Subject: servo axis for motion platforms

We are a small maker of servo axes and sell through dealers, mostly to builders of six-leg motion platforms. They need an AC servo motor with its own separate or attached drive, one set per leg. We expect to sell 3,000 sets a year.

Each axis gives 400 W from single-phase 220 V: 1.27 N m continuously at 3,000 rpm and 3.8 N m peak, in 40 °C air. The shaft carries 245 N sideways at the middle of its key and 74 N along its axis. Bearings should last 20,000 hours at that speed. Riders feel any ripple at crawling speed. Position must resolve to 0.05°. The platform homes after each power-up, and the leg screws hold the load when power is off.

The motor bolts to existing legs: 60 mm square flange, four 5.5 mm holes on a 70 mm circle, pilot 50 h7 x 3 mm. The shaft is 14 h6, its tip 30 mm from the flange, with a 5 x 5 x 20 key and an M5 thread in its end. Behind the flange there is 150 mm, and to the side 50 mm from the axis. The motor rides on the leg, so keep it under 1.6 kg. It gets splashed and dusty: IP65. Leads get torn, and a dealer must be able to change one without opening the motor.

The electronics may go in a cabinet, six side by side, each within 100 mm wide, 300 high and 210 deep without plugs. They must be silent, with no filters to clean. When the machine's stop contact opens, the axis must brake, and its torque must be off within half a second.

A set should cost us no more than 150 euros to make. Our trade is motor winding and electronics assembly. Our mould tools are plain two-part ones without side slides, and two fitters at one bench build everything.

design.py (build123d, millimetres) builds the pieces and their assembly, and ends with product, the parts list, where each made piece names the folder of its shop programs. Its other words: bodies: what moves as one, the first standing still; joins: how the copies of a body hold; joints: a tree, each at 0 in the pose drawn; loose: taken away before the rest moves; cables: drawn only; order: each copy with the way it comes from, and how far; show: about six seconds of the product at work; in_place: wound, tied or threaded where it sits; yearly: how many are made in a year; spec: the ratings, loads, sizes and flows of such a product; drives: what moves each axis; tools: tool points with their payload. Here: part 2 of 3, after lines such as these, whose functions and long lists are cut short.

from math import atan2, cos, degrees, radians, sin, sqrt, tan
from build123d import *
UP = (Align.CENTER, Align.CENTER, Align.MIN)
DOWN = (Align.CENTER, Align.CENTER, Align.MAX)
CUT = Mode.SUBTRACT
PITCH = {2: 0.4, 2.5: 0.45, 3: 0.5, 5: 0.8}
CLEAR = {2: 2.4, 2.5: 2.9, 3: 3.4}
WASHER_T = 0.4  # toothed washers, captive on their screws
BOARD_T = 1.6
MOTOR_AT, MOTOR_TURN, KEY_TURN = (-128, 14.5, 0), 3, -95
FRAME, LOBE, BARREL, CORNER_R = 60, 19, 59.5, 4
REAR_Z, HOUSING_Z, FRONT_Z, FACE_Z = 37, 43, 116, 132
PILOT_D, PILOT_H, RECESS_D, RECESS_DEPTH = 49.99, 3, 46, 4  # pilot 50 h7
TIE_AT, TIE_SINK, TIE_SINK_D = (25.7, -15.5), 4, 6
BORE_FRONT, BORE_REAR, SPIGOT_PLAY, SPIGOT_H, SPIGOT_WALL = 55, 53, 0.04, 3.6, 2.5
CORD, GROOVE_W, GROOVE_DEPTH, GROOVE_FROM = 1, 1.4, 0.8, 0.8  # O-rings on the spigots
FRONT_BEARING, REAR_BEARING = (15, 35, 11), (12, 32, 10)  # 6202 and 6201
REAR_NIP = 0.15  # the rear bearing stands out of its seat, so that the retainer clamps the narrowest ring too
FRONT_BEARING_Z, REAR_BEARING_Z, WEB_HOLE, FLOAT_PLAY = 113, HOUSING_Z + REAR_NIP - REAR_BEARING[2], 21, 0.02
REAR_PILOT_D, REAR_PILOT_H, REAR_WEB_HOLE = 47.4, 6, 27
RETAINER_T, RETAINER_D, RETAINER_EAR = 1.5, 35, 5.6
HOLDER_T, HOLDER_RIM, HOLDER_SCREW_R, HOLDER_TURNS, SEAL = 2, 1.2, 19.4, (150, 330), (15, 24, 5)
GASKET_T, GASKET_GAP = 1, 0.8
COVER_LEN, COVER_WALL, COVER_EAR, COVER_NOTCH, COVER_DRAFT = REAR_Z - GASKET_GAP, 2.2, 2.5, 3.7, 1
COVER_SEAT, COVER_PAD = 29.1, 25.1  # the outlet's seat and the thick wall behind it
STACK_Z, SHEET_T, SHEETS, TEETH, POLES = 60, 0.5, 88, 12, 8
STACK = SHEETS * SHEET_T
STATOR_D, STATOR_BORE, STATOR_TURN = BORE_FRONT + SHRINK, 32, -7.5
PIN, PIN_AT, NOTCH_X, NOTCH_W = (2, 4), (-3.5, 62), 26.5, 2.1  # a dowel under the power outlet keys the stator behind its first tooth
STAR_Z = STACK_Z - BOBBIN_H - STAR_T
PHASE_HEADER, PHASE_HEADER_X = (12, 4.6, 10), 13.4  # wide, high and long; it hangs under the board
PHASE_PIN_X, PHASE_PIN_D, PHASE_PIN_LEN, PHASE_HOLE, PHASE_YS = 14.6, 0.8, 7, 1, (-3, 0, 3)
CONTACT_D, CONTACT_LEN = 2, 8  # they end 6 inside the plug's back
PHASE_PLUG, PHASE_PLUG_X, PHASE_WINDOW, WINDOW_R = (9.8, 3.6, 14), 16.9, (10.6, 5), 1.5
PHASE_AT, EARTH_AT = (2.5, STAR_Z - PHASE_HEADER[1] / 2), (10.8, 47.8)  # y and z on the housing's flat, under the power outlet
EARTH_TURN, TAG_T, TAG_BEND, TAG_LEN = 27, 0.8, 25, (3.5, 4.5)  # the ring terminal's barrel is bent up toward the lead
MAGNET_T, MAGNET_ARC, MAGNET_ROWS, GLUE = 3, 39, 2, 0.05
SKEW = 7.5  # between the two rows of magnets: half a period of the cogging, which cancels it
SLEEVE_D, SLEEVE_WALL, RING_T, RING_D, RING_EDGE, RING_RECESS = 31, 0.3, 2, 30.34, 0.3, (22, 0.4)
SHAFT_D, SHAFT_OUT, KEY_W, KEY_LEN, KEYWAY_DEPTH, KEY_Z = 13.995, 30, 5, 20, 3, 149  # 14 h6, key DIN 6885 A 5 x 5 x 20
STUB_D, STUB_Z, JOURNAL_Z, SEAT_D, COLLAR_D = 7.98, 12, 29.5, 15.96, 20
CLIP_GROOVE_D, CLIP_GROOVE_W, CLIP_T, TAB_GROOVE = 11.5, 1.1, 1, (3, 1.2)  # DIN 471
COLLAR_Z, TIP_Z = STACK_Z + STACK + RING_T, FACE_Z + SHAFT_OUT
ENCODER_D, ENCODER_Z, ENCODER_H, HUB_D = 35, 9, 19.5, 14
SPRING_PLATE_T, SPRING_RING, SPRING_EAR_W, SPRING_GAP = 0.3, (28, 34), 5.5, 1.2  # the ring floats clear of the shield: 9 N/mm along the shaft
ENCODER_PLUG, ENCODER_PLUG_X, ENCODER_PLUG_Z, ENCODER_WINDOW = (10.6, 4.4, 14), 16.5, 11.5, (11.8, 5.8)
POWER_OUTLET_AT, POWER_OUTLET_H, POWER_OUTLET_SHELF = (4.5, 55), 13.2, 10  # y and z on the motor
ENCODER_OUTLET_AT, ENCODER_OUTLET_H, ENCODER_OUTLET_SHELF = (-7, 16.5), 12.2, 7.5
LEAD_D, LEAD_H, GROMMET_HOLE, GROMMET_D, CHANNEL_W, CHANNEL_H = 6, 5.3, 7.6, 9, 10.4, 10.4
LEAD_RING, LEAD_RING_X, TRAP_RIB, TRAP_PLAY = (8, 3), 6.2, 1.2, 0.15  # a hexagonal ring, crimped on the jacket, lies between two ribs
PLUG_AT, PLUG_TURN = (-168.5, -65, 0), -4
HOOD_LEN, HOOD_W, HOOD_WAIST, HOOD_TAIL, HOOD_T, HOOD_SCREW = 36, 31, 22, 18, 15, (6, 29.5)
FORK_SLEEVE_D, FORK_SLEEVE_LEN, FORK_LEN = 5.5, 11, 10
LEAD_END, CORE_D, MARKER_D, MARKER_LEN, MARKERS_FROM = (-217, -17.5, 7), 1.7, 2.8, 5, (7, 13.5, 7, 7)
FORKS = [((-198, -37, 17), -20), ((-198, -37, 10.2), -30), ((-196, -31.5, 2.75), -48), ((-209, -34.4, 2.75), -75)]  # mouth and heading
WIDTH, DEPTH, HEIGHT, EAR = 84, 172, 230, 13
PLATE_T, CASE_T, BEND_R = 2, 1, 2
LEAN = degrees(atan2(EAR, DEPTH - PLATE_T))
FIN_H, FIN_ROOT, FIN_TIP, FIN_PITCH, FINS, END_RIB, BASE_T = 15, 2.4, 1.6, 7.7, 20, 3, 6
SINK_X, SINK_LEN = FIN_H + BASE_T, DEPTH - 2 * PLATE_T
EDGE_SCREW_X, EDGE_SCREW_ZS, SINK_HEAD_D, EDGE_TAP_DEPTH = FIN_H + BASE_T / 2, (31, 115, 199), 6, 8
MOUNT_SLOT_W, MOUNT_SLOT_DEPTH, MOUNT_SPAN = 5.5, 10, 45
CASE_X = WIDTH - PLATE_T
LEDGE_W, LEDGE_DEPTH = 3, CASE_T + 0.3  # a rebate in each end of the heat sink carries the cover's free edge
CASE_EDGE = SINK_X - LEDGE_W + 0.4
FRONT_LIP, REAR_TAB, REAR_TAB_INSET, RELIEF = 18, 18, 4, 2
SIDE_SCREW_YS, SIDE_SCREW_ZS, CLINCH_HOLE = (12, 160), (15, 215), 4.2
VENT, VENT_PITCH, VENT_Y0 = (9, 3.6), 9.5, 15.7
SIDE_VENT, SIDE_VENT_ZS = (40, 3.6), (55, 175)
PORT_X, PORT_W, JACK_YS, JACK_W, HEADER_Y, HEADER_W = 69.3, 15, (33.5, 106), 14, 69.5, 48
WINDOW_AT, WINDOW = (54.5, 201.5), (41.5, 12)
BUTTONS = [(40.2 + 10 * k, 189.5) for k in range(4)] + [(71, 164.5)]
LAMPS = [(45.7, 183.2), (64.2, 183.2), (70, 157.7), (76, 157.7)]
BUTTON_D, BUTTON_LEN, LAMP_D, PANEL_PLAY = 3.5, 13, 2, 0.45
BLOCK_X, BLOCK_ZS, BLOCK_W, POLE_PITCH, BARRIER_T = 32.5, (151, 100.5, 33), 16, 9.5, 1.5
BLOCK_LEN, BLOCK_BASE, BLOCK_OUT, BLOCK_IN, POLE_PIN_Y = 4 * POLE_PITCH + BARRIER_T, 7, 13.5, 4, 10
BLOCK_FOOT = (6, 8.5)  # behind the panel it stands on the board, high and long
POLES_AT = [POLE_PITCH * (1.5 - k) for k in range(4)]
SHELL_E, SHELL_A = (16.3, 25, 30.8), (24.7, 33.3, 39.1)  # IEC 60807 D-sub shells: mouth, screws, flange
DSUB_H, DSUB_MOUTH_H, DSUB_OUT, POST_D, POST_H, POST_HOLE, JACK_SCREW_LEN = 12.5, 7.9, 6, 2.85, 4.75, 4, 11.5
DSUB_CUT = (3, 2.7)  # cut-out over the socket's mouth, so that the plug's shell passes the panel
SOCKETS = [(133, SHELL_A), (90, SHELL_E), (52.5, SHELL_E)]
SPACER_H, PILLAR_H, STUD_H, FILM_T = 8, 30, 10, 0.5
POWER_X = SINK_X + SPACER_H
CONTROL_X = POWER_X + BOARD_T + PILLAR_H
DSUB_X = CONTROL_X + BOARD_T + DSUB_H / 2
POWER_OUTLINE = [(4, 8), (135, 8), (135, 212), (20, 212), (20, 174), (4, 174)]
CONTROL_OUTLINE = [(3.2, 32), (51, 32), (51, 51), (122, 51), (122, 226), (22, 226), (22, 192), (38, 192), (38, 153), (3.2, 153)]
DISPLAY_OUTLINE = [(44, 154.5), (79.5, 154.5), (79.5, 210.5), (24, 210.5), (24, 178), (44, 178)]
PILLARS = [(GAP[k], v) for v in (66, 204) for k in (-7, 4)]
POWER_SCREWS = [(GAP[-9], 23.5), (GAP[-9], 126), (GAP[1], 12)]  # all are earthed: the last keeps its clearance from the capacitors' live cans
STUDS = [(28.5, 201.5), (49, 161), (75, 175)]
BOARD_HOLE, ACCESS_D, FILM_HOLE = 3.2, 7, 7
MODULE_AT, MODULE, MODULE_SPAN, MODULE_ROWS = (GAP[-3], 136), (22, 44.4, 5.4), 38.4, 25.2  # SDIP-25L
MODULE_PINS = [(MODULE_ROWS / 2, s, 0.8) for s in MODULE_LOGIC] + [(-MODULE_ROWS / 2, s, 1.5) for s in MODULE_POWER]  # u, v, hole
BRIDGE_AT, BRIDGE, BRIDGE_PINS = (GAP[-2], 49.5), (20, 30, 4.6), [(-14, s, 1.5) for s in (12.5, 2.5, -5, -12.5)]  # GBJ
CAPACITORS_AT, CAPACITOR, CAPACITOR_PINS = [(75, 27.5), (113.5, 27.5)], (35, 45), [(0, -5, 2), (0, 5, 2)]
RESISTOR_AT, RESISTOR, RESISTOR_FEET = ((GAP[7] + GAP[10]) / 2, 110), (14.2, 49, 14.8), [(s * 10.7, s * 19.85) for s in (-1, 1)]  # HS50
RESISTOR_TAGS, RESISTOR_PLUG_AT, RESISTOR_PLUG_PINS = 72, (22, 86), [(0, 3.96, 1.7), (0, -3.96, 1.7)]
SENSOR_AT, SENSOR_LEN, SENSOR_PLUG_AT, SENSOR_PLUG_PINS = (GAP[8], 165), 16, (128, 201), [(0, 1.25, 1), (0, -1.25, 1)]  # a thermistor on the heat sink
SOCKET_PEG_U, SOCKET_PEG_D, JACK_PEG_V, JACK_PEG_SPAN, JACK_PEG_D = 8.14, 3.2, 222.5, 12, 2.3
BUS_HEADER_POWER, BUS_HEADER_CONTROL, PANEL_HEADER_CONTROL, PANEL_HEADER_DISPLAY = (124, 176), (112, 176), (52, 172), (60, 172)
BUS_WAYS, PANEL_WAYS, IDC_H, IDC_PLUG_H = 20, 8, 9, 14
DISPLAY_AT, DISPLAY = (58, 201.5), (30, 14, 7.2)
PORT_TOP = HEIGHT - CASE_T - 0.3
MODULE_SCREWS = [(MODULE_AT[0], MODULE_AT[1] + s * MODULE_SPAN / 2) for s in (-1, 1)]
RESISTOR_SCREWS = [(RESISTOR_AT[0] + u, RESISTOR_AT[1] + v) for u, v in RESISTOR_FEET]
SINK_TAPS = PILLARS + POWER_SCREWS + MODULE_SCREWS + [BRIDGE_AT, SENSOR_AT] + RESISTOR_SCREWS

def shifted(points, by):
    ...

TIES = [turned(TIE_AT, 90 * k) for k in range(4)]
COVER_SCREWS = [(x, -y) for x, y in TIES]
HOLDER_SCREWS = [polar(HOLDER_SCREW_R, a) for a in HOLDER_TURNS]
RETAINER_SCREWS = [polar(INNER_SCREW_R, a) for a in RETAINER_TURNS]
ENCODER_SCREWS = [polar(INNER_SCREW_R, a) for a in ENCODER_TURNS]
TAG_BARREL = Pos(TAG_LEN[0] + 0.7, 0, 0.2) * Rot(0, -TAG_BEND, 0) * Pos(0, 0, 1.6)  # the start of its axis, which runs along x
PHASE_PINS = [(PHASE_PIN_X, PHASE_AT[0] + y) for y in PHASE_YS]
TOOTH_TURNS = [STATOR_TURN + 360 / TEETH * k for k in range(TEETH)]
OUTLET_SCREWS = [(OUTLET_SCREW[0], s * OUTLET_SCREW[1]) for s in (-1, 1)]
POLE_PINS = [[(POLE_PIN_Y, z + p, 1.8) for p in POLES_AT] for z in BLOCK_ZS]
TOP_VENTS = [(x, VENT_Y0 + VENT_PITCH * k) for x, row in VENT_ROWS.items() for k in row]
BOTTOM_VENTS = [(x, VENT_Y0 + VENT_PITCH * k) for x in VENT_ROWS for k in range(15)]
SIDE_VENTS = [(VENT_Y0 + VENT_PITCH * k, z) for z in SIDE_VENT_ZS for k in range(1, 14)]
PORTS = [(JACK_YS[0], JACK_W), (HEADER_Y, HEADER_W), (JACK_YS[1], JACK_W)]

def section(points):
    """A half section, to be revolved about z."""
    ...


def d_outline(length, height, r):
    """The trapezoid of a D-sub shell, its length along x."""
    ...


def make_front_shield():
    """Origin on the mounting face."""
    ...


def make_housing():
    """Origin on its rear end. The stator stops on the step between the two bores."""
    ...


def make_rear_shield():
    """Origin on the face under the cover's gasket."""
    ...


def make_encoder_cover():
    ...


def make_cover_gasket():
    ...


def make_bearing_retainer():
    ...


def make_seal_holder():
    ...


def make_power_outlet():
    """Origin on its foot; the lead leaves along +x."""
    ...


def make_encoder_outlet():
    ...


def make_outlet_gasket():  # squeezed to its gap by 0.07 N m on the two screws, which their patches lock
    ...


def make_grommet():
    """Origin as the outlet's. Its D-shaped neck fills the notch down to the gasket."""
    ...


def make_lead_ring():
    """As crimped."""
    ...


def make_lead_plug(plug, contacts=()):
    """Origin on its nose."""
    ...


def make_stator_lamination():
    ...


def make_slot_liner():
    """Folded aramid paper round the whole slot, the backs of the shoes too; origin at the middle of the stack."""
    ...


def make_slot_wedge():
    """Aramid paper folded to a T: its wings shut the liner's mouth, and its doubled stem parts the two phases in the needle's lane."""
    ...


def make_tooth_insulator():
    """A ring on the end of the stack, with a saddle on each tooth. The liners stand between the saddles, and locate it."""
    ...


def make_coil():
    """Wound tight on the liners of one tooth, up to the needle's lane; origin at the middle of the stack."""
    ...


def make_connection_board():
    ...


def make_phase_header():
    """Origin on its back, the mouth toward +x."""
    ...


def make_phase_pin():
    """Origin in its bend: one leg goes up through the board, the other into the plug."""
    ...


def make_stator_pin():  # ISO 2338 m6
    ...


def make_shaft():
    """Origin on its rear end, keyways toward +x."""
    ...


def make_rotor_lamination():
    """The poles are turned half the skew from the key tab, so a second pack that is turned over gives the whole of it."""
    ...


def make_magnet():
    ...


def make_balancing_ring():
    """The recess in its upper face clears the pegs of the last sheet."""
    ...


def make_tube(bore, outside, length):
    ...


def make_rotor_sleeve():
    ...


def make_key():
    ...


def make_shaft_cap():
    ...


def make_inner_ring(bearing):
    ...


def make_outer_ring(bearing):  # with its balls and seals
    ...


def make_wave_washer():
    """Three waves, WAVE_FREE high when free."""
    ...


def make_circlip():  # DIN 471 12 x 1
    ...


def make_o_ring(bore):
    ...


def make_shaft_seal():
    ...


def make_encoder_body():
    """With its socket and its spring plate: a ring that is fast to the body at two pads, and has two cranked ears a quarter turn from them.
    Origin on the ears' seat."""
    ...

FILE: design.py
def make_encoder_hub():
    """Origin on the floor of its bore, which the centre screw draws against the shaft."""
    with BuildPart() as hub:
        revolve(section([(CLEAR[3] / 2, -3), (HUB_D / 2, -3), (HUB_D / 2, JOURNAL_Z - STUB_Z - 0.5), (4.3, JOURNAL_Z - STUB_Z - 0.5), (4, JOURNAL_Z - STUB_Z - 0.8), (4, 0), (CLEAR[3] / 2, 0)]), Axis.Z)
    return hub.part


def make_ring_terminal():
    """Its barrel lies along x, bent up from the neck."""
    neck, barrel = TAG_LEN
    with BuildPart() as terminal:
        with BuildSketch():
            Circle(2.6)
            Rectangle(neck + 1, 2.6, align=(Align.MIN, Align.CENTER))
            Circle(1.35, mode=CUT)
        extrude(amount=TAG_T)
        with BuildSketch(Plane(TAG_BARREL * Rot(0, 90, 0))):
            Circle(1.6)
            Circle(0.9, mode=CUT)
        extrude(amount=barrel)
    return terminal.part


def make_fork_sleeve():
    """Origin at its mouth, the fork along +z."""
    r = FORK_SLEEVE_D / 2
    with BuildPart() as sleeve:
        revolve(section([(r - 0.6, 0), (r, 0), (r, 5), (r - 0.4, 6), (r - 0.4, FORK_SLEEVE_LEN), (1.7, FORK_SLEEVE_LEN), (1.7, 6), (r - 0.6, 5)]), Axis.Z)
    return sleeve.part


def make_fork():
    with BuildPart() as fork:
        with Locations((0, 0, 6)):
            add(make_tube(1.9, 3.4, FORK_SLEEVE_LEN - 6))
        with BuildSketch(Plane.XZ.offset(0.75)):
            with Locations((0, FORK_SLEEVE_LEN)):
                Polygon((-1.3, 0), (1.3, 0), (3.2, 3), (3.2, FORK_LEN), (-3.2, FORK_LEN), (-3.2, 3), align=None)
                with Locations((0, FORK_LEN)):
                    SlotOverall(12, 3.7, rotation=90, mode=CUT)
        extrude(amount=0.7)
    return fork.part


def make_marker():
    return make_tube(CORE_D, MARKER_D, MARKER_LEN)


def make_hood_half():
    """Origin at the plug's flange, on the parting; the lead leaves along +y."""
    half = [(HOOD_W / 2, -1.5), (HOOD_W / 2, 6), (HOOD_WAIST / 2 + 1, 7), (HOOD_WAIST / 2, 20), (HOOD_TAIL / 2 - 1.5, 24.5), (HOOD_TAIL / 2, 26), (HOOD_TAIL / 2, HOOD_LEN - 3), (HOOD_TAIL / 2 - 3, HOOD_LEN)]
    with BuildPart() as hood:
        with BuildSketch():
            Polygon(*half, *[(-x, y) for x, y in half[::-1]], align=None)
        extrude(amount=HOOD_T / 2)
        chamfer(hood.faces().sort_by(Axis.Z)[-1].edges(), 0.6)
        with BuildSketch():
            Polygon((-9.8, 0), (9.8, 0), (9.3, 19), (5.5, 23.5), (-5.5, 23.5), (-9.3, 19), align=None)
            with Locations((0, -0.75)):
                Rectangle(HOOD_W, 1.5)
        extrude(amount=DSUB_H / 2, mode=CUT)
        with BuildSketch(Plane.XZ.offset(-20)):
            Circle(LEAD_D / 2)
        extrude(amount=20 - HOOD_LEN, mode=CUT)
        with BuildSketch(Plane.XZ):
            with GridLocations(SHELL_E[1], 0, 2, 1):
                Circle(1.5)
        extrude(amount=-20, mode=CUT)
        with BuildSketch(Plane.XZ.offset(-7)):
            with GridLocations(SHELL_E[1], 0, 2, 1):
                Circle(2.3)
        extrude(amount=-20, mode=CUT)
        with Locations(*[(s * HOOD_SCREW[0], HOOD_SCREW[1], HOOD_T / 2) for s in (-1, 1)]):
            CounterBoreHole(1.1, 2.4, 2)
    return hood.part


def make_plug_shell():
    """Origin on the back of its flange, the mouth along +z."""
    with BuildPart() as shell:
        with BuildSketch():
            RectangleRounded(SHELL_E[2], DSUB_H, 1)
            with GridLocations(SHELL_E[1], 0, 2, 1):
                Circle(1.5, mode=CUT)
        extrude(amount=1)
        with BuildSketch():
            add(d_outline(SHELL_E[0] + 1.4, DSUB_MOUTH_H + 1.3, 2.9))
        extrude(amount=1 + DSUB_OUT)
        with BuildSketch():
            add(d_outline(SHELL_E[0] + 0.5, DSUB_MOUTH_H + 0.4, 2.5))
        extrude(amount=1 + DSUB_OUT, mode=CUT)
    return shell.part


def contact_grid(rows, pitch, gap):
    return [(pitch * (k - (n - 1) / 2) + (pitch / 4 * (-1) ** r if rows[0] == rows[1] else 0), gap * (r - (len(rows) - 1) / 2)) for r, n in enumerate(rows) for k in range(n)]


def make_plug_insert():
    with BuildPart() as insert:
        with BuildSketch(Plane.XY.offset(-3)):
            add(d_outline(SHELL_E[0] + 0.5, DSUB_MOUTH_H + 0.4, 2.5))
        extrude(amount=4.5)
        with Locations(*contact_grid((5, 5, 5), 2.29, 1.98)):
            Cylinder(0.4, 6.3, align=UP)
    return insert.part


def make_jack_screw():
    """Captive in the hood; origin under its head."""
    with BuildPart() as screw:
        Cylinder(2.2, 2, align=UP)
        Cylinder(POST_D / 2, JACK_SCREW_LEN, align=DOWN)
        with Locations((0, 0, 2)):
            Box(5, 0.7, 0.9, align=DOWN, mode=CUT)
    return screw.part


# ---------------------------------------------------------------- fasteners
def make_cap_screw(d, length):
    head = {2.5: 4.5, 3: 5.5}[d]
    with BuildPart() as screw:
        Cylinder(head / 2, d, align=UP)
        chamfer(screw.edges().sort_by(Axis.Z)[-1], 0.25)
        Cylinder(d / 2, length, align=DOWN)
        chamfer(screw.edges().sort_by(Axis.Z)[0], 0.3)
        with BuildSketch(Plane.XY.offset(d)):
            RegularPolygon((d - 0.5) / 2, 6, major_radius=False)
        extrude(amount=-0.55 * d, mode=CUT)
    return screw.part


def make_pan_screw(d, length):
    head, height = {2: (4, 1.6), 2.5: (5, 2.1), 3: (5.6, 2.4)}[d]
    with BuildPart() as screw:
        Cylinder(head / 2, height, align=UP)
        fillet(screw.edges().sort_by(Axis.Z)[-1], 0.55 * height)
        Cylinder(d / 2, length, align=DOWN)
        chamfer(screw.edges().sort_by(Axis.Z)[0], 0.1 * d)
        with BuildSketch(Plane.XY.offset(height)):
            Rectangle(d, 0.22 * d)
            Rectangle(0.22 * d, d)
        extrude(amount=-0.55 * height, mode=CUT)
    return screw.part


def make_sems_screw(d, length):
    """Origin under its toothed washer, which bites through paint and locks it."""
    with BuildPart() as screw:
        with Locations((0, 0, WASHER_T)):
            add(make_pan_screw(d, length))
        with BuildSketch():
            Circle(d + 0.1)
            with PolarLocations(d + 0.1, 8):
                Rectangle(0.8, 0.5, mode=CUT)
        extrude(amount=WASHER_T)
    return screw.part


def make_countersunk_screw(length=8):
    """ISO 7046 M3; origin on the top of its head."""
    with BuildPart() as screw:
        revolve(section([(0, 0), (2.8, 0), (2.8, 2.8 - SINK_HEAD_D / 2), (1.5, 1.5 - SINK_HEAD_D / 2), (1.5, 0.3 - length), (1.2, -length), (0, -length)]), Axis.Z)
        with BuildSketch():
            Rectangle(3, 0.7)
            Rectangle(0.7, 3)
        extrude(amount=-1.1, mode=CUT)
    return screw.part


def make_nut():  # ISO 4032 M2
    with BuildPart() as nut:
        with BuildSketch():
            RegularPolygon(2, 6, major_radius=False)
            Circle(1, mode=CUT)
        extrude(amount=1.6)
    return nut.part


def make_clinch_nut():
    with BuildPart() as nut:
        Cylinder(3.15, 1.5, align=UP)
        Cylinder(CLINCH_HOLE / 2, 0.9, align=DOWN)
        Cylinder(1.5, 4, mode=CUT)
    return nut.part


def make_hex_post(flats, height, d, stud, hole):
    """A spacer or screw post: a stud below, a tapped hole above."""
    with BuildPart() as post:
        with BuildSketch():
            RegularPolygon(flats / 2, 6, major_radius=False)
        extrude(amount=height)
        Cylinder(d / 2, stud, align=DOWN)
        with Locations((0, 0, height)):
            Cylinder(d / 2, hole, align=DOWN, mode=CUT)
    return post.part


def make_weld_stud():
    with BuildPart() as stud:
        Cylinder(2.5, STUD_H, align=UP)
        with Locations((0, 0, STUD_H)):
            Cylinder(1.5, 7, align=DOWN, mode=CUT)
    return stud.part


# ---------------------------------------------------------------- drive case
def sink_outline():
    """The extruded section: y from the front panel's back."""
    points = [(SINK_X, 0), (SINK_X, SINK_LEN), (0, SINK_LEN, 0.5), (0, SINK_LEN - END_RIB, 0.5), (FIN_H, SINK_LEN - END_RIB, 1.2)]
    for k in range(FINS):
        y = SINK_LEN / 2 + FIN_PITCH * ((FINS - 1) / 2 - k)
        points += [(FIN_H, y + FIN_ROOT / 2, 1.2), (0, y + FIN_TIP / 2, 0.7), (0, y - FIN_TIP / 2, 0.7), (FIN_H, y - FIN_ROOT / 2, 1.2)]
    points += [(FIN_H, END_RIB, 1.2), (0, END_RIB, 0.5), (0, 0, 0.5)]
    with BuildSketch(mode=Mode.PRIVATE) as outline:
        Polygon(*[p[:2] for p in points], align=None)
        for r in (0.5, 0.7, 1.2):
            fillet([v for v in outline.vertices() if any(p[2:] == (r,) and abs(p[0] - v.X) + abs(p[1] - v.Y) < 1e-4 for p in points)], r)
    return outline.sketch


def make_heat_sink():
    with BuildPart() as sink:
        extrude(sink_outline(), amount=HEIGHT)
        with BuildSketch(Plane.YZ.offset(SINK_X)):
            with Locations(*shifted(SINK_TAPS, (-PLATE_T, 0))):
                Circle(1.5)
        extrude(amount=-BASE_T - 1, mode=CUT)
        with Locations((SINK_X, 0, 0), (SINK_X, 0, HEIGHT - LEDGE_DEPTH)):
            Box(LEDGE_W, SINK_LEN, LEDGE_DEPTH, align=(Align.MAX, Align.MIN, Align.MIN), mode=CUT)
        for y, way in ((0, -1), (SINK_LEN, 1)):
            with BuildSketch(Plane.XZ.offset(-y)):
                with Locations(*[(EDGE_SCREW_X, z) for z in EDGE_SCREW_ZS]):
                    Circle(1.5)
            extrude(amount=way * EDGE_TAP_DEPTH, mode=CUT)
    return sink.part


def angle_outline(width, leg, way):
    """A plate along x with a leg bent toward way * y at x = width; its outer face lies on y = 0."""
    with BuildSketch(mode=Mode.PRIVATE) as outline:
        Polygon(*[(x, way * y) for x, y in [(0, 0), (width, 0), (width, leg), (width - PLATE_T, leg), (width - PLATE_T, PLATE_T), (0, PLATE_T)][::way]], align=None)
        fillet([v for v in outline.vertices() if (v.X, v.Y) == (width, 0)], BEND_R + PLATE_T)
        fillet([v for v in outline.vertices() if (v.X, v.Y) == (width - PLATE_T, way * PLATE_T)], BEND_R)
    return outline.sketch


def panel_openings():
    """All that is cut through the face of the front panel."""
    with BuildSketch(mode=Mode.PRIVATE) as openings:
        with Locations(WINDOW_AT):
            RectangleRounded(*WINDOW, 0.5)
        with Locations(*BUTTONS):
            Circle(BUTTON_D / 2 + PANEL_PLAY)
        with Locations(*LAMPS):
            Circle(LAMP_D / 2 + PANEL_PLAY)
        with Locations(*[(BLOCK_X, z) for z in BLOCK_ZS]):
            RectangleRounded(BLOCK_W + 2 * PANEL_PLAY, BLOCK_LEN + 2 * PANEL_PLAY, 0.5)
        for z, shell in SOCKETS:
            with Locations(Location((DSUB_X, z), 90)):
                add(d_outline(shell[0] + DSUB_CUT[0], DSUB_MOUTH_H + DSUB_CUT[1], 3.4))
                with GridLocations(shell[1], 0, 2, 1):
                    Circle(1.6)
        with Locations(*[(EDGE_SCREW_X, z) for z in EDGE_SCREW_ZS]):
            Circle(CLEAR[3] / 2)
    return openings.sketch


def make_front_panel():
    with BuildPart() as panel:
        extrude(angle_outline(WIDTH, FRONT_LIP, 1), amount=HEIGHT)
        with BuildSketch(Plane.XZ):
            add(panel_openings())
        extrude(amount=-PLATE_T, mode=CUT)
        with Locations(*[Plane.XZ * Pos(EDGE_SCREW_X, z) for z in EDGE_SCREW_ZS]):
            CounterSinkHole(CLEAR[3] / 2, SINK_HEAD_D / 2, PLATE_T, 90)
        with BuildSketch(Plane.YZ.offset(WIDTH)):
            with Locations(*[(SIDE_SCREW_YS[0], z) for z in SIDE_SCREW_ZS]):
                Circle(CLEAR[3] / 2)
        extrude(amount=-PLATE_T, mode=CUT)
    return panel.part


def mounting_outline():
    """The flat part of the mounting plate, up to where its tab begins to bend."""
    start = CASE_X - CASE_T - PLATE_T - BEND_R
    with BuildSketch(mode=Mode.PRIVATE) as outline:
        with Locations((WIDTH / 2, HEIGHT / 2)):
            RectangleRounded(WIDTH, HEIGHT + 2 * EAR, 1.5)
            with GridLocations(MOUNT_SPAN, HEIGHT + 2 * EAR, 2, 2):
                SlotOverall(2 * MOUNT_SLOT_DEPTH, MOUNT_SLOT_W, rotation=90, mode=CUT)
        with Locations((start + 10, HEIGHT / 2)):
            Rectangle(20, HEIGHT - 2 * REAR_TAB_INSET, mode=CUT)
            with GridLocations(0, HEIGHT - 2 * REAR_TAB_INSET + RELIEF, 1, 2):
                SlotOverall(20 + 2 * RELIEF, RELIEF, mode=CUT)
        with Locations(*[(EDGE_SCREW_X, z) for z in EDGE_SCREW_ZS]):
            Circle(CLEAR[3] / 2, mode=CUT)
    return outline.sketch


def make_mounting_plate():
    """Origin on its back."""
    with BuildPart() as plate:
        with BuildSketch(Plane.XY.offset(REAR_TAB_INSET)):
            add(angle_outline(CASE_X - CASE_T, REAR_TAB, -1))
            Rectangle(2 * (CASE_X - CASE_T - PLATE_T - BEND_R), 10, mode=CUT)
        extrude(amount=HEIGHT - 2 * REAR_TAB_INSET)
        with BuildSketch(Plane.XZ):
            add(mounting_outline())
        extrude(amount=PLATE_T)
        with Locations(*[Pos(EDGE_SCREW_X, 0, z) * Rot(-90, 0, 0) for z in EDGE_SCREW_ZS]):
            CounterSinkHole(CLEAR[3] / 2, SINK_HEAD_D / 2, PLATE_T, 90)
        with BuildSketch(Plane.YZ.offset(CASE_X - CASE_T)):
            with Locations(*[(SIDE_SCREW_YS[1] - DEPTH, z) for z in SIDE_SCREW_ZS]):
                Circle(CLINCH_HOLE / 2)
        extrude(amount=-PLATE_T, mode=CUT)
    return plate.part


CASE_YS, CASE_NOTCH = (PLATE_T + 0.2, DEPTH - PLATE_T - 0.2), (4, 2)  # the notch clears the front panel's bend
CASE_BREAK = 0.2  # rims, vents and ports are brushed on the outside


def make_drive_cover():
    """A channel over top, right side and bottom."""
    front, back = CASE_YS
    with BuildPart() as cover:
        with BuildSketch(Plane.XZ.offset(-front)):
            with Locations((0, HEIGHT / 2)):
                RectangleRounded(2 * CASE_X, HEIGHT, 2 * CASE_T)
                RectangleRounded(2 * (CASE_X - CASE_T), HEIGHT - 2 * CASE_T, CASE_T, mode=CUT)
                with Locations((CASE_EDGE, 0)):
                    Rectangle(2 * WIDTH, 2 * HEIGHT, align=(Align.MAX, Align.CENTER), mode=CUT)
        extrude(amount=front - back)
        with Locations((CASE_X - CASE_NOTCH[0], front, 0)):
            Box(*CASE_NOTCH, HEIGHT, align=Align.MIN, mode=CUT)
        with BuildSketch(Plane.XY.offset(HEIGHT)):
            with Locations(*TOP_VENTS):
                SlotOverall(*VENT)
            for y, width in PORTS:
                with Locations((PORT_X, y)):
                    RectangleRounded(PORT_W, width, 0.5)
        extrude(amount=-CASE_T, mode=CUT)
        with BuildSketch():
            with Locations(*BOTTOM_VENTS):
                SlotOverall(*VENT)
        extrude(amount=CASE_T, mode=CUT)
        with BuildSketch(Plane.YZ.offset(CASE_X)):
            with Locations(*SIDE_VENTS):
                SlotOverall(*SIDE_VENT, rotation=90)
        extrude(amount=-CASE_T, mode=CUT)
        flats, bends = cover.faces().sort_by(Axis.Z), cover.faces().filter_by(GeomType.CYLINDER).sort_by(SortBy.AREA)[-2:]
        outside = [edge for face in (flats[0], flats[-1], cover.faces().sort_by(Axis.X)[-1], *bends) for edge in face.edges()]
        chamfer([edge for edge in outside if outside.count(edge) == 1], CASE_BREAK)
        with BuildSketch(Plane.YZ.offset(CASE_X)):
            for y, d in zip(SIDE_SCREW_YS, (CLINCH_HOLE, CLEAR[3])):
                with Locations(*[(y, z) for z in SIDE_SCREW_ZS]):
                    Circle(d / 2)
        extrude(amount=-CASE_T, mode=CUT)
    return cover.part


def make_display_lens():
    """Origin on the panel's back; it fills the window flush."""
    with BuildPart() as lens:
        with BuildSketch():
            RectangleRounded(WINDOW[0] + 3, WINDOW[1] + 4, 1)
        extrude(amount=-1.2, taper=2)
        with BuildSketch():
            RectangleRounded(WINDOW[0] - 0.6, WINDOW[1] - 0.6, 0.6)
        extrude(amount=PLATE_T, taper=2)
    return lens.part


def make_insulating_sheet():
    with BuildPart() as film:
        with BuildSketch() as outline:
            Polygon(*POWER_OUTLINE, align=None)
            fillet(outline.vertices(), 2)
            with Locations(*PILLARS, *POWER_SCREWS):
                Circle(FILM_HOLE / 2, mode=CUT)
            with Locations(POWER_SCREWS[-1]):  # open to the edge
                Rectangle(FILM_HOLE, FILM_HOLE, align=(Align.CENTER, Align.MAX), mode=CUT)
            for at, body in ((MODULE_AT, MODULE), (BRIDGE_AT, BRIDGE)):
                with Locations(at):
                    RectangleRounded(body[0] + 1, body[1] + 1, 0.5, mode=CUT)
        extrude(amount=FILM_T)
    return film.part


def bare_board(corners, holes):
    with BuildPart(mode=Mode.PRIVATE) as board:
        with BuildSketch() as outline:
            Polygon(*corners, align=None)
            fillet(outline.vertices(), 1)
            for u, v, d in holes:
                with Locations((u, v)):
                    Circle(d / 2, mode=CUT)
        extrude(amount=BOARD_T)
    return board.part


def make_power_board():
    pins = shifted(MODULE_PINS, MODULE_AT) + shifted(BRIDGE_PINS, BRIDGE_AT) + [p for at in CAPACITORS_AT for p in shifted(CAPACITOR_PINS, at)] + sum(POLE_PINS, [])
    pins += shifted(RESISTOR_PLUG_PINS, RESISTOR_PLUG_AT) + shifted(SENSOR_PLUG_PINS, SENSOR_PLUG_AT)
    return bare_board(POWER_OUTLINE, [(*p, BOARD_HOLE) for p in PILLARS + POWER_SCREWS] + [(*p, ACCESS_D) for p in MODULE_SCREWS + [BRIDGE_AT]] + pins)


def make_control_board():
    pegs = [(SOCKET_PEG_U, z + s * shell[1] / 2, SOCKET_PEG_D) for z, shell in SOCKETS for s in (-1, 1)]
    pegs += [(y + s * JACK_PEG_SPAN / 2, JACK_PEG_V, JACK_PEG_D) for y in JACK_YS for s in (-1, 1)]
    return bare_board(CONTROL_OUTLINE, [(*p, BOARD_HOLE) for p in PILLARS] + pegs)


def make_display_board():
    return bare_board(DISPLAY_OUTLINE, [(*p, BOARD_HOLE) for p in STUDS])


def make_power_part(body, pins, holes):
    """A module or bridge: origin on the heat sink, its legs bent up through the board."""
    with BuildPart() as part:
        Box(*body, align=UP)
        for u, v, hole in pins:
            with Locations((u, v, 2.5)):
                Cylinder(hole / 2 - 0.1, SPACER_H + BOARD_T - 1.5, align=UP)
            with Locations((u * 0.8, v, 2.5)):
                Box(abs(u) * 0.4, hole - 0.3, 0.5, align=UP)
        with Locations(*holes):
            Cylinder(CLEAR[3] / 2, body[2], align=UP, mode=CUT)
    return part.part


def make_capacitor():
    with BuildPart() as can:
        Cylinder(CAPACITOR[0] / 2, CAPACITOR[1], align=UP)
        fillet(can.edges().sort_by(Axis.Z)[-1], 1)
        with Locations(*[p[:2] for p in CAPACITOR_PINS]):
            Cylinder(0.9, BOARD_T + 2, align=DOWN)
    return can.part


def make_braking_resistor():
    with BuildPart() as resistor:
        Box(*RESISTOR, align=UP)
        chamfer(resistor.edges().filter_by(Axis.Y).group_by(Axis.Z)[-1], 3)
        with Locations(*RESISTOR_FEET):
            Box(7.6, 10, 2, align=UP)
            Cylinder(CLEAR[3] / 2, 2, align=UP, mode=CUT)
        with Locations(Pos(0, 0, RESISTOR[2] / 2) * Rot(90, 0, 0)):
            Cylinder(1.2, RESISTOR_TAGS)
    return resistor.part


def make_barrier_block():
    """Origin on the panel's face, poles along z, screws toward -y. Its back bears on the board's edge, its foot on the board."""
    with BuildPart() as block:
        with Locations((0, BLOCK_IN, 0)):
            Box(BLOCK_W, BLOCK_BASE + BLOCK_IN, BLOCK_LEN, align=(Align.CENTER, Align.MAX, Align.CENTER))
        with Locations(*[(0, 0, POLE_PITCH * (k - 2)) for k in range(5)]):
            Box(BLOCK_W, BLOCK_OUT, BARRIER_T, align=(Align.CENTER, Align.MAX, Align.CENTER))
        with Locations((POWER_X + BOARD_T - BLOCK_X, BLOCK_IN, 0)):
            Box(*BLOCK_FOOT, BLOCK_LEN, align=(Align.MIN, Align.MIN, Align.CENTER))
        with Locations(*[(0, 0, z) for z in POLES_AT]):
            add(make_barrier_pole(), mode=CUT)
        add(make_barrier_flap(), mode=CUT)
    return block.part


def make_barrier_pole():
    """Contact plate, clamp and screw, with the pin bent down into the board."""
    with BuildPart() as pole:
        with BuildSketch(Plane.XZ.offset(BLOCK_BASE)):
            with Locations((-1, 0)):
                Rectangle(13.6, 7)
        extrude(amount=0.8)
        with BuildSketch(Plane.XZ.offset(BLOCK_BASE + 0.8)):
            RectangleRounded(7.4, 7.4, 0.6)
        extrude(amount=1)
        with Locations(Plane.XZ.offset(BLOCK_BASE + 1.8)):
            add(make_pan_screw(3, 1.5))
        with Locations(Pos(1, -BLOCK_BASE, 0) * Rot(-90, 0, 0)):
            Cylinder(0.8, BLOCK_BASE + POLE_PIN_Y + 0.8, align=UP)
        with Locations(Pos(1, POLE_PIN_Y, 0) * Rot(0, -90, 0)):
            Cylinder(0.78, BLOCK_X + 1 - POWER_X + 1.5, align=UP)
    return pole.part


def make_barrier_flap():
    """Between the end barriers, on two pivots and two detents."""
    with BuildPart() as flap:
        with Locations((0, 0.4 - BLOCK_OUT, 0)):
            Box(BLOCK_W, 0.8, BLOCK_LEN - 2 * BARRIER_T)
            with Locations((-6.5, 1), (6.5, 1)):
                Cylinder(0.7, BLOCK_LEN - BARRIER_T)
    return flap.part


def make_socket_shell(shell):
    """Origin on the front of its flange, the mouth along +z."""
    with BuildPart() as metal:
        with BuildSketch():
            RectangleRounded(shell[2], DSUB_H, 1)
        extrude(amount=-1)
        with BuildSketch():
            add(d_outline(shell[0], DSUB_MOUTH_H, 2.4))
        extrude(amount=DSUB_OUT)
        with BuildSketch(Plane.XY.offset(-1)):
            add(d_outline(shell[0] - 0.8, DSUB_MOUTH_H - 0.8, 2))
        extrude(amount=DSUB_OUT + 1, mode=CUT)
        with GridLocations(shell[1], 0, 2, 1):
            Cylinder(2.4, 5, align=DOWN)
            Cylinder(POST_D / 2, 5, align=DOWN, mode=CUT)
    return metal.part


def make_socket_body(shell, rows, pitch, gap):
    with BuildPart() as body:
        with Locations((0, 0, -1)):
            Box(shell[2], DSUB_H, 10.5, align=DOWN)
            with GridLocations(shell[1], 0, 2, 1):
                Cylinder(2.4, 6, align=DOWN, mode=CUT)
        with BuildSketch(Plane.XY.offset(-1)):
            add(d_outline(shell[0] - 0.8, DSUB_MOUTH_H - 0.8, 2))
            with Locations(*contact_grid(rows, pitch, gap)):
                Circle(0.5, mode=CUT)
        extrude(amount=DSUB_OUT + 1.2)
    return body.part


def make_bus_jack():
    """RJ12; origin on the board under its mouth, which faces +y."""
    with BuildPart() as jack:
        Box(JACK_W - 0.8, 15, PORT_W - 0.8, align=(Align.CENTER, Align.MAX, Align.MIN))
        with BuildSketch(Plane.XZ):
            with Locations((0, 5.8)):
                Rectangle(9.9, 6.9)
            with Locations((0, 10.5)):
                Rectangle(4, 3)
        extrude(amount=11, mode=CUT)
    return jack.part


def make_switch_header():
    """Two rows of twelve pins at 3.81."""
    with BuildPart() as header:
        Box(HEADER_W - 0.8, 15, PORT_W - 0.8, align=(Align.CENTER, Align.MAX, Align.MIN))
        with BuildSketch(Plane.XZ):
            with Locations((0, (PORT_W - 0.8) / 2)):
                with GridLocations(0, 6.7, 1, 2):
                    Rectangle(HEADER_W - 2.4, 5.6)
                with GridLocations(3.81, 6.7, 12, 2):
                    Rectangle(0.8, 0.8, mode=CUT)
        extrude(amount=7, mode=CUT)
    return header.part


def make_box_header(ways):
    """Shrouded and keyed, two rows at 2.54 along y."""
    length = 2.54 * ways / 2 + 7.6
    with BuildPart() as header:
        Box(8.9, length, IDC_H, align=UP)
        with Locations((0, 0, 2.5)):
            Box(6.4, length - 2.4, IDC_H, align=UP, mode=CUT)
            with Locations((-3.5, 0)):
                Box(3, 4.2, IDC_H, align=UP, mode=CUT)
    return header.part


def make_ribbon_plug(ways):
    with BuildPart() as plug:
        with Locations((0, 0, 2.5)):
            Box(6.3, 2.54 * ways / 2 + 5.1, IDC_PLUG_H - 2.5, align=UP)
            with Locations((-3.4, 0)):
                Box(1.4, 3.8, 6, align=UP)
    return plug.part


def make_resistor_plug():
    with BuildPart() as plug:
        Box(8.5, 12, 14, align=UP)
        with Locations((4.25, 0, 4)):
            Box(2.5, 5, 9, align=UP)
    return plug.part


def make_thermistor():
    """Potted in the barrel of a ring lug, which lies along +y."""
    with BuildPart() as lug:
        with BuildSketch():
            Circle(3.5)
            Rectangle(4, SENSOR_LEN / 2, align=(Align.CENTER, Align.MIN))
            Circle(CLEAR[3] / 2, mode=CUT)
        extrude(amount=TAG_T)
        with BuildSketch(Plane.XZ.offset(-SENSOR_LEN)):
            with Locations((0, 2)):
                RectangleRounded(4, 4, 1.5)
        extrude(amount=SENSOR_LEN - 6)
    return lug.part


def make_thermistor_plug():
    with BuildPart() as plug:
        Box(5.8, 7.4, 9.8, align=UP)
    return plug.part


def make_display():
    with BuildPart() as display:
        Box(*DISPLAY, align=UP)
    return display.part


def make_button():
    with BuildPart() as button:
        Box(6, 6, 3.6, align=UP)
        Cylinder(BUTTON_D / 2, BUTTON_LEN, align=UP)
        chamfer(button.edges().sort_by(Axis.Z)[-1], 0.3)
    return button.part


def make_lamp():
    """A tower LED on its spacer."""
    with BuildPart() as lamp:
        Cylinder(2, STUD_H - 2, align=UP)
        Cylinder(LAMP_D / 2, STUD_H + PLATE_T, align=UP)
    return lamp.part


# ---------------------------------------------------------------- places
MOTOR = Location(MOTOR_AT, (0, 0, MOTOR_TURN))
ROTOR = MOTOR * Rot(0, 0, KEY_TURN)
FLIP = Rot(180, 0, 0)
POWER_OUTLET = MOTOR * Plane((FRAME / 2 + GASKET_GAP, *POWER_OUTLET_AT), x_dir=(0, 0, 1), z_dir=(1, 0, 0)).location
ENCODER_OUTLET = MOTOR * Plane((COVER_SEAT + GASKET_GAP, *ENCODER_OUTLET_AT), x_dir=(0, 0, 1), z_dir=(1, 0, 0)).location
OUTLETS = POWER_OUTLET, ENCODER_OUTLET
EARTH = MOTOR * Plane((FRAME / 2, *EARTH_AT), x_dir=(0, 0, 1), z_dir=(1, 0, 0)).location * Rot(0, 0, EARTH_TURN)
STATOR_ENDS = [MOTOR * Rot(0, 0, STATOR_TURN) * end for end in (Pos(0, 0, STACK_Z + STACK), Pos(0, 0, STACK_Z) * FLIP)]
PACKS = [ROTOR * Pos(0, 0, STACK_Z + STACK / 2) * side for side in (Location(), FLIP)]  # the rotor's two, back to back
PLUG = Location(PLUG_AT, (0, 0, PLUG_TURN)) * Pos(0, 0, HOOD_T / 2)
FORK_PLACES = [Pos(*at) * Rot(0, 0, heading + 90) * Rot(90, 0, 0) for at, heading in FORKS]
MARKER_PLACES = [Plane(LEAD_END, z_dir=Vector(at) - Vector(LEAD_END)).offset(along).location for (at, heading), along in zip(FORKS, MARKERS_FROM)]
DRIVE = Rot(LEAN, 0, 0)
SINK = DRIVE * Plane.YZ.offset(SINK_X).location
POWER = DRIVE * Plane.YZ.offset(POWER_X).location
CONTROL = DRIVE * Plane.YZ.offset(CONTROL_X).location
PANEL = DRIVE * Plane.XZ.offset(-PLATE_T).location
FACE = PANEL * Pos(0, 0, -STUD_H)
SOCKET_PLACES = [PANEL * Pos(DSUB_X, z) * Rot(0, 0, 90) for z, shell in SOCKETS]
SIDE = DRIVE * Plane.YZ.location

if __name__ == "__main__":
    stator_lamination, rotor_lamination = make_stator_lamination(), make_rotor_lamination()
    liner, insulator, coil, magnet, ring = make_slot_liner(), make_tooth_insulator(), make_coil(), make_magnet(), make_balancing_ring()

    outlet_gasket, grommet, hood = make_outlet_gasket(), make_grommet(), make_hood_half()
    fork_sleeve, fork, marker = make_fork_sleeve(), make_fork(), make_marker()
    tie_screw, cap_screw, inner_screw = make_cap_screw(3, 90), make_cap_screw(3, 8), make_pan_screw(2.5, 5)
    board_screw, case_screw, power_screw, sunk_screw = make_pan_screw(3, 6), make_sems_screw(3, 6), make_sems_screw(3, 10), make_countersunk_screw()
    spacer, pillar, post = make_hex_post(5.5, SPACER_H, 3, 5, 6), make_hex_post(5.5, PILLAR_H, 3, 6, 8), make_hex_post(4.75, POST_H, POST_D, 6.5, POST_HOLE)
    block, pole, flap, clinch_nut = make_barrier_block(), make_barrier_pole(), make_barrier_flap(), make_clinch_nut()
    wedge, lead_ring = make_slot_wedge(), make_lead_ring()
    teeth = [MOTOR * Rot(0, 0, turn) * Pos(0, 0, STACK_Z + STACK / 2) for turn in TOOTH_TURNS]
    assembly = Compound(children=[
        MOTOR * Pos(0, 0, HOUSING_Z) * make_housing(),  # Housing-1
        MOTOR * Pos(0, 0, FACE_Z) * make_front_shield(),  # Front shield-1
        MOTOR * Pos(0, 0, REAR_Z) * make_rear_shield(),  # Rear shield-1
        MOTOR * make_encoder_cover(),  # Encoder cover-1
        MOTOR * Pos(0, 0, REAR_Z - (GASKET_T + GASKET_GAP) / 2) * make_cover_gasket(),  # Cover gasket-1
        MOTOR * Pos(0, 0, FRONT_Z - GROOVE_FROM - GROOVE_W / 2) * make_o_ring(BORE_FRONT - 2 * CORD),  # Front O-ring-1
        MOTOR * Pos(0, 0, HOUSING_Z + GROOVE_FROM + GROOVE_W / 2) * make_o_ring(BORE_REAR - 2 * CORD),  # Rear O-ring-1
        *[MOTOR * Pos(x, y, FACE_Z - TIE_SINK) * tie_screw for x, y in TIES],  # Tie screw
        *[MOTOR * Pos(x, y, COVER_LEN - COVER_EAR) * FLIP * cap_screw for x, y in COVER_SCREWS],  # Cover screw
        *[MOTOR * Pos(0, 0, STACK_Z + SHEET_T * k) * stator_lamination for k in range(SHEETS)],  # Stator lamination
        *[tooth * Rot(0, 0, 180 / TEETH) * liner for tooth in teeth],  # Slot liner
        *[tooth * Rot(0, 0, 180 / TEETH) * wedge for tooth in teeth],  # Slot wedge
        *[end * insulator for end in STATOR_ENDS],  # Tooth insulator
        *[tooth * coil for tooth in teeth],  # Coil
        MOTOR * Pos(0, 0, STAR_Z) * make_connection_board(),  # Connection board-1
        MOTOR * Pos(PHASE_HEADER_X, *PHASE_AT) * make_phase_header(),  # Phase header-1
        *[MOTOR * Pos(x, y, PHASE_AT[1]) * make_phase_pin() for x, y in PHASE_PINS],  # Phase pin
        MOTOR * Pos(NOTCH_X, *PIN_AT) * Rot(0, 90, 0) * make_stator_pin(),  # Stator pin-1
        ROTOR * Pos(0, 0, STUB_Z) * make_shaft(),  # Shaft-1
        *[pack * Pos(0, 0, SHEET_T * k) * rotor_lamination for pack in PACKS for k in range(SHEETS // MAGNET_ROWS)],  # Rotor lamination
        *[pack * Rot(0, 0, SKEW / 2 + 360 / POLES * k) * magnet for pack in PACKS for k in range(POLES)],  # Magnet
        *[pack * Pos(0, 0, STACK / 2 + RING_T) * FLIP * ring for pack in PACKS],  # Balancing ring
        ROTOR * Pos(0, 0, STACK_Z - RING_T) * make_rotor_sleeve(),  # Rotor sleeve-1
        ROTOR * Pos(SHAFT_D / 2 - KEYWAY_DEPTH, 0, KEY_Z) * make_key(),  # Key-1
        ROTOR * Pos(0, 0, TIP_Z) * make_shaft_cap(),  # Shaft cap-1
        MOTOR * Pos(0, 0, FRONT_BEARING_Z) * make_inner_ring(FRONT_BEARING),  # Front bearing inner ring-1
        MOTOR * Pos(0, 0, FRONT_BEARING_Z) * make_outer_ring(FRONT_BEARING),  # Front bearing outer ring-1
        MOTOR * Pos(0, 0, REAR_BEARING_Z) * make_inner_ring(REAR_BEARING),  # Rear bearing inner ring-1
        MOTOR * Pos(0, 0, REAR_BEARING_Z) * make_outer_ring(REAR_BEARING),  # Rear bearing outer ring-1
        MOTOR * Pos(0, 0, FRONT_BEARING_Z + FRONT_BEARING[2]) * make_wave_washer(),  # Wave washer-1
        ROTOR * Pos(0, 0, REAR_BEARING_Z - CLIP_T) * make_circlip(),  # Circlip-1
        MOTOR * Pos(0, 0, HOUSING_Z + REAR_NIP) * make_bearing_retainer(),  # Bearing retainer-1
        *[MOTOR * Pos(x, y, HOUSING_Z + REAR_NIP + RETAINER_T) * make_pan_screw(2.5, 6) for x, y in RETAINER_SCREWS],  # Retainer screw
        EARTH * make_ring_terminal(),  # Earth terminal-1
        EARTH * Pos(0, 0, TAG_T) * make_sems_screw(2.5, 6),  # Earth screw-1
        MOTOR * Pos(0, 0, FACE_Z - RECESS_DEPTH) * make_seal_holder(),  # Seal holder-1
        MOTOR * Pos(0, 0, FACE_Z - RECESS_DEPTH) * make_shaft_seal(),  # Shaft seal-1
        *[MOTOR * Pos(x, y, FACE_Z - RECESS_DEPTH + HOLDER_T) * make_pan_screw(2, 5) for x, y in HOLDER_SCREWS],  # Holder screw
        MOTOR * Pos(0, 0, REAR_Z - REAR_PILOT_H) * make_encoder_body(),  # Encoder-1
        ROTOR * Pos(0, 0, STUB_Z) * make_encoder_hub(),  # Encoder hub-1
        ROTOR * Pos(0, 0, STUB_Z - 3) * FLIP * cap_screw,  # Centre screw-1
        *[MOTOR * Pos(x, y, REAR_Z - REAR_PILOT_H - SPRING_PLATE_T) * FLIP * inner_screw for x, y in ENCODER_SCREWS],  # Encoder screw
        MOTOR * Pos(PHASE_PLUG_X, *PHASE_AT) * make_lead_plug(PHASE_PLUG, PHASE_YS),  # Phase plug-1
        *[MOTOR * Pos(PHASE_PLUG_X, y, PHASE_AT[1]) * Rot(0, 90, 0) * make_tube(PHASE_PIN_D, CONTACT_D, CONTACT_LEN) for x, y in PHASE_PINS],  # Phase contact
        MOTOR * Pos(ENCODER_PLUG_X, ENCODER_OUTLET_AT[0], ENCODER_PLUG_Z) * make_lead_plug(ENCODER_PLUG),  # Feedback plug-1
        POWER_OUTLET * make_power_outlet(),  # Power outlet-1
        ENCODER_OUTLET * make_encoder_outlet(),  # Encoder outlet-1
        *[outlet * Pos(0, 0, -(GASKET_T + GASKET_GAP) / 2) * outlet_gasket for outlet in OUTLETS],  # Outlet gasket
        *[outlet * grommet for outlet in OUTLETS],  # Grommet
        *[outlet * Pos(LEAD_RING_X, 0, LEAD_H) * lead_ring for outlet in OUTLETS],  # Lead ring
        *[POWER_OUTLET * Pos(x, y, POWER_OUTLET_SHELF) * make_pan_screw(2, 14) for x, y in OUTLET_SCREWS],  # Power outlet screw
        *[ENCODER_OUTLET * Pos(x, y, ENCODER_OUTLET_SHELF) * make_pan_screw(2, 12) for x, y in OUTLET_SCREWS],  # Encoder outlet screw
        *[PLUG * Rot(0, turn, 0) * hood for turn in (180, 0)],  # Plug hood
        PLUG * Rot(90, 0, 0) * make_plug_shell(),  # Plug shell-1
        PLUG * Rot(90, 0, 0) * make_plug_insert(),  # Plug insert-1
        *[PLUG * Pos(s * SHELL_E[1] / 2, 7, 0) * Rot(-90, 0, 0) * make_jack_screw() for s in (-1, 1)],  # Plug jack screw
        *[PLUG * Pos(s * HOOD_SCREW[0], HOOD_SCREW[1], HOOD_T / 2 - 2) * make_pan_screw(2, 12.8) for s in (-1, 1)],  # Hood screw
        *[PLUG * Pos(s * HOOD_SCREW[0], HOOD_SCREW[1], 2 - HOOD_T / 2) * FLIP * make_nut() for s in (-1, 1)],  # Hood nut
        *[place * fork_sleeve for place in FORK_PLACES],  # Fork sleeve
        *[place * fork for place in FORK_PLACES],  # Fork terminal
        *[place * marker for place in MARKER_PLACES],  # Core marker
        DRIVE * Pos(0, PLATE_T, 0) * make_heat_sink(),  # Heat sink-1
        DRIVE * Pos(0, DEPTH, 0) * make_mounting_plate(),  # Mounting plate-1
        DRIVE * make_front_panel(),  # Front panel-1
        DRIVE * make_drive_cover(),  # Drive cover-1
        *[DRIVE * Pos(EDGE_SCREW_X, y, z) * Rot(turn, 0, 0) * sunk_screw for y, turn in ((DEPTH, -90), (0, 90)) for z in EDGE_SCREW_ZS],  # Countersunk screw
        *[SIDE * Pos(y, z, x) * FLIP * clinch_nut for y, x in zip(SIDE_SCREW_YS, (CASE_X - CASE_T, CASE_X - CASE_T - PLATE_T)) for z in SIDE_SCREW_ZS],  # Clinch nut
        *[SIDE * Pos(y, z, x) * case_screw for y, x in zip(SIDE_SCREW_YS, (WIDTH, CASE_X)) for z in SIDE_SCREW_ZS],  # Case screw
        SINK * make_insulating_sheet(),  # Insulating sheet-1
        SINK * Pos(RESISTOR_AT) * make_braking_resistor(),  # Braking resistor-1
        *[SINK * Pos(u, v, 2) * case_screw for u, v in RESISTOR_SCREWS],  # Resistor screw
        SINK * Pos(SENSOR_AT) * make_thermistor(),  # Thermistor-1
        SINK * Pos(*SENSOR_AT, TAG_T) * case_screw,  # Lug screw-1
        *[SINK * Pos(at) * spacer for at in PILLARS + POWER_SCREWS],  # Spacer
        POWER * make_power_board(),  # Power board-1
        SINK * Pos(MODULE_AT) * make_power_part(MODULE, MODULE_PINS, [(0, s * MODULE_SPAN / 2) for s in (-1, 1)]),  # Power module-1
        SINK * Pos(BRIDGE_AT) * make_power_part(BRIDGE, BRIDGE_PINS, [(0, 0)]),  # Rectifier-1
        *[SINK * Pos(*at, body[2]) * power_screw for at, body in zip(MODULE_SCREWS + [BRIDGE_AT], (MODULE, MODULE, BRIDGE))],  # Module screw
        *[POWER * Pos(*at, BOARD_T) * make_capacitor() for at in CAPACITORS_AT],  # Bus capacitor
        POWER * Pos(*RESISTOR_PLUG_AT, BOARD_T) * make_resistor_plug(),  # Resistor plug-1
        POWER * Pos(*SENSOR_PLUG_AT, BOARD_T) * make_thermistor_plug(),  # Thermistor plug-1
        *[DRIVE * Pos(BLOCK_X, 0, z) * block for z in BLOCK_ZS],  # Barrier block
        *[DRIVE * Pos(BLOCK_X, 0, z + p) * pole for z in BLOCK_ZS for p in POLES_AT],  # Barrier pole
        *[DRIVE * Pos(BLOCK_X, 0, z) * flap for z in BLOCK_ZS],  # Barrier flap
        *[POWER * Pos(*at, BOARD_T) * case_screw for at in POWER_SCREWS],  # Power board screw
        *[POWER * Pos(*at, BOARD_T) * pillar for at in PILLARS],  # Pillar
        CONTROL * make_control_board(),  # Control board-1
        *[CONTROL * Pos(*at, BOARD_T) * board_screw for at in PILLARS],  # Control board screw
        SOCKET_PLACES[0] * make_socket_shell(SHELL_A),  # Command socket shell-1
        SOCKET_PLACES[0] * make_socket_body(SHELL_A, (8, 7), 2.77, 2.84),  # Command socket-1
        SOCKET_PLACES[1] * make_socket_shell(SHELL_E),  # Encoder socket shell-1
        SOCKET_PLACES[1] * make_socket_body(SHELL_E, (5, 5, 5), 2.29, 1.98),  # Encoder socket-1
        SOCKET_PLACES[2] * make_socket_shell(SHELL_E),  # Serial socket shell-1
        SOCKET_PLACES[2] * make_socket_body(SHELL_E, (5, 4), 2.77, 2.84),  # Serial socket-1
        *[place * Pos(s * shell[1] / 2, 0, PLATE_T) * post for place, (z, shell) in zip(SOCKET_PLACES, SOCKETS) for s in (-1, 1)],  # Screw post
        *[CONTROL * Pos(y, PORT_TOP, BOARD_T) * make_bus_jack() for y in JACK_YS],  # Bus jack
        CONTROL * Pos(HEADER_Y, PORT_TOP, BOARD_T) * make_switch_header(),  # Switch header-1
        *[place * make_box_header(BUS_WAYS) for place in (POWER * Pos(*BUS_HEADER_POWER, BOARD_T), CONTROL * Pos(*BUS_HEADER_CONTROL, BOARD_T))],  # Bus header
        *[place * make_ribbon_plug(BUS_WAYS) for place in (POWER * Pos(*BUS_HEADER_POWER, BOARD_T), CONTROL * Pos(*BUS_HEADER_CONTROL, BOARD_T))],  # Bus ribbon plug
        *[place * make_box_header(PANEL_WAYS) for place in (CONTROL * Pos(*PANEL_HEADER_CONTROL, BOARD_T), FACE * Pos(*PANEL_HEADER_DISPLAY, -BOARD_T) * FLIP)],  # Panel header
        *[place * make_ribbon_plug(PANEL_WAYS) for place in (CONTROL * Pos(*PANEL_HEADER_CONTROL, BOARD_T), FACE * Pos(*PANEL_HEADER_DISPLAY, -BOARD_T) * FLIP)],  # Panel ribbon plug
        PANEL * Pos(WINDOW_AT) * make_display_lens(),  # Display lens-1
        *[PANEL * Pos(at) * FLIP * make_weld_stud() for at in STUDS],  # Weld stud
        FACE * Pos(0, 0, -BOARD_T) * make_display_board(),  # Display board-1
        *[FACE * Pos(*at, -BOARD_T) * FLIP * board_screw for at in STUDS],  # Display board screw
        FACE * Pos(DISPLAY_AT) * make_display(),  # Display-1
        *[FACE * Pos(at) * make_button() for at in BUTTONS],  # Button
        *[FACE * Pos(at) * make_lamp() for at in LAMPS],  # Lamp
    ])

# ---------------------------------------------------------------- product
FRONT_RING, REAR_RING = ({"bought": f"BEARING {size} with two seals and C3 clearance", "material": "steel", "finish": "steel"} for size in (6202, 6201))
ENCODER = "hollow-shaft encoder 35 mm, 5 V, 2500 lines with UVW, with spring plate"
BARRIER = "barrier terminal block 4-pole 9.5 mm, 300 V 20 A, right-angle, with clear flap"
MOTOR_HEADER, MOTOR_PLUG = "keyed 3-pole header, right-angle, 3 mm, 600 V 12 A", "keyed 3-pole plug with crimp contacts, 3 mm, 600 V 12 A"
FORK = "insulated fork terminal SV1.25-3.5"
DSUB_PLUG = "D-sub plug DE-15 high density with plastic hood"
LEAD_FINISH = "black rubber"
PATCH = " with locking and sealing patch"
SEMS = "pan head screw M{}x{} with captive toothed washer"


def copies(name, count, first=1):
    return [f"{name}-{k}" for k in range(first, first + count)]


def point(place, *p):
    return [round(v, 3) for v in (place * Pos(*p)).position]


def way(place, *d):
    return [round(v, 5) for v in (place * Pos(*d)).position - place.position]


def made(folder, material, finish, **more):
    return {"folder": folder, "material": material, "finish": finish, **more}


def bought(name, material, finish, grams=None, **more):
    return {"bought": name, "material": material, "finish": finish, **({"grams": grams} if grams else {}), **more}


def thread(male, d, pitch, start, end, x=0):
    return {"male": male, "d": d, "pitch": pitch, "from": [x, 0, start], "to": [x, 0, end]}


def sems(d, length):
    return bought(SEMS.format(d, length), "steel", "zinc steel", threads=[thread(True, d, PITCH[d], 0, WASHER_T - length)])


def socket_threads(shell):
    return [thread(False, POST_D, 0.635, 0, -5, s * shell[1] / 2) for s in (-1, 1)]


def put(names, place=None, side=(0, 0, 1), travel=20):
    return {"put": [names] if isinstance(names, str) else names, **({"from": way(place, *side), "travel": travel} if place else {})}


def cable(d, finish, *runs):
    """Each run is a place and its points; a point of six numbers also gives the cable's direction."""
    points = [(point(place, *p[:3]), way(place, *p[3:]) if p[3:] else None) for place, run in runs for p in run]
    through = []
    for k, (p, heading) in enumerate(points):
        if heading is None:
            heading = list((Vector(p) - Vector(points[k - 1][0])).normalized() + (Vector(points[k + 1][0]) - Vector(p)).normalized())
        through.append(["frame", p, [round(v, 4) for v in Vector(heading).normalized()]])
    return {"d": d, "finish": finish, "through": through}


def into_plug(start, back, depth=0):
    """A core's run on the motor: straight on from its jacket, then through a quarter turn into the back of a plug."""
    start, back = Vector(start), Vector(back)
    across = Vector(0, back.Y - start.Y, back.Z - start.Z)
    heading = across.normalized()
    turn = start + across - heading * (start.X - back.X)
    return MOTOR, [(*start, *heading), (*turn, *heading), (*back, *AGAINST), *[(back.X - depth, back.Y, back.Z, *AGAINST)] * (depth > 0)]


WORLD, BELOW, ALONG, AGAINST = Location(), (0, 0, -1), (1, 0, 0), (-1, 0, 0)
POWER_LEAD = [(-85, 30, 117), (-82, 53, 139), (-87, 94, 148), (-109, 151, 146), (-127, 185, 137), (-155, 193, 119), (-190, 175, 88), (-218, 134, 54), (-234, 87, 31), (-243, 36, 12), (-238, 2, 5)]
ENCODER_LEAD = [(-82, 14, 105), (-76, 42, 122), (-79, 78, 119), (-95, 152, 102), (-118, 190, 90), (-140, 196, 73), (-150, 174, 48), (-163, 135, 18), (-167, 103, 6), (-164, 70, 4), (-163, 28, 5)]
CORE_COLOURS = ["yellow plastic", "red plastic", "blue plastic", "#8fa32a plastic"]
JACKET_END = LEAD_RING_X - LEAD_RING[1] / 2 - TRAP_PLAY - TRAP_RIB
CORE_STARTS = [point(MOTOR.inverse() * POWER_OUTLET, JACKET_END, y, LEAD_H + z) for y, z in ((1.3, 0), (0, 1.3), (-1.3, 0), (0, -1.3))]
CORE_RUNS = [[into_plug(start, (PHASE_PLUG_X + PHASE_PLUG[2], y, PHASE_AT[1]), PHASE_PLUG[2] - CONTACT_LEN)] for start, (x, y) in zip(CORE_STARTS, PHASE_PINS)]
CORE_RUNS += [[(MOTOR, [(*CORE_STARTS[3], -0.2, 0.7, -0.7)]), (EARTH * TAG_BARREL, [(TAG_LEN[1] - 1, 0, 0, *AGAINST)])]]
RIBBON_X = BOARD_T + IDC_PLUG_H - 2.5
# The display's ribbon lies in a loop, so that the front comes 100 off before it is unplugged
PANEL_LOOP = [(PANEL_HEADER_CONTROL[0] + 3.2, RIBBON_X, ALONG), (76, 7, ALONG), (96, 7, ALONG), (101.5, 12.5, (0, 0, 1)), (96, 18, AGAINST), (46, 18, AGAINST), (36, 17.5, (-1, 0, -0.2))]

STATOR, ROTOR_STACK = copies("Stator lamination", SHEETS), copies("Rotor lamination", SHEETS)
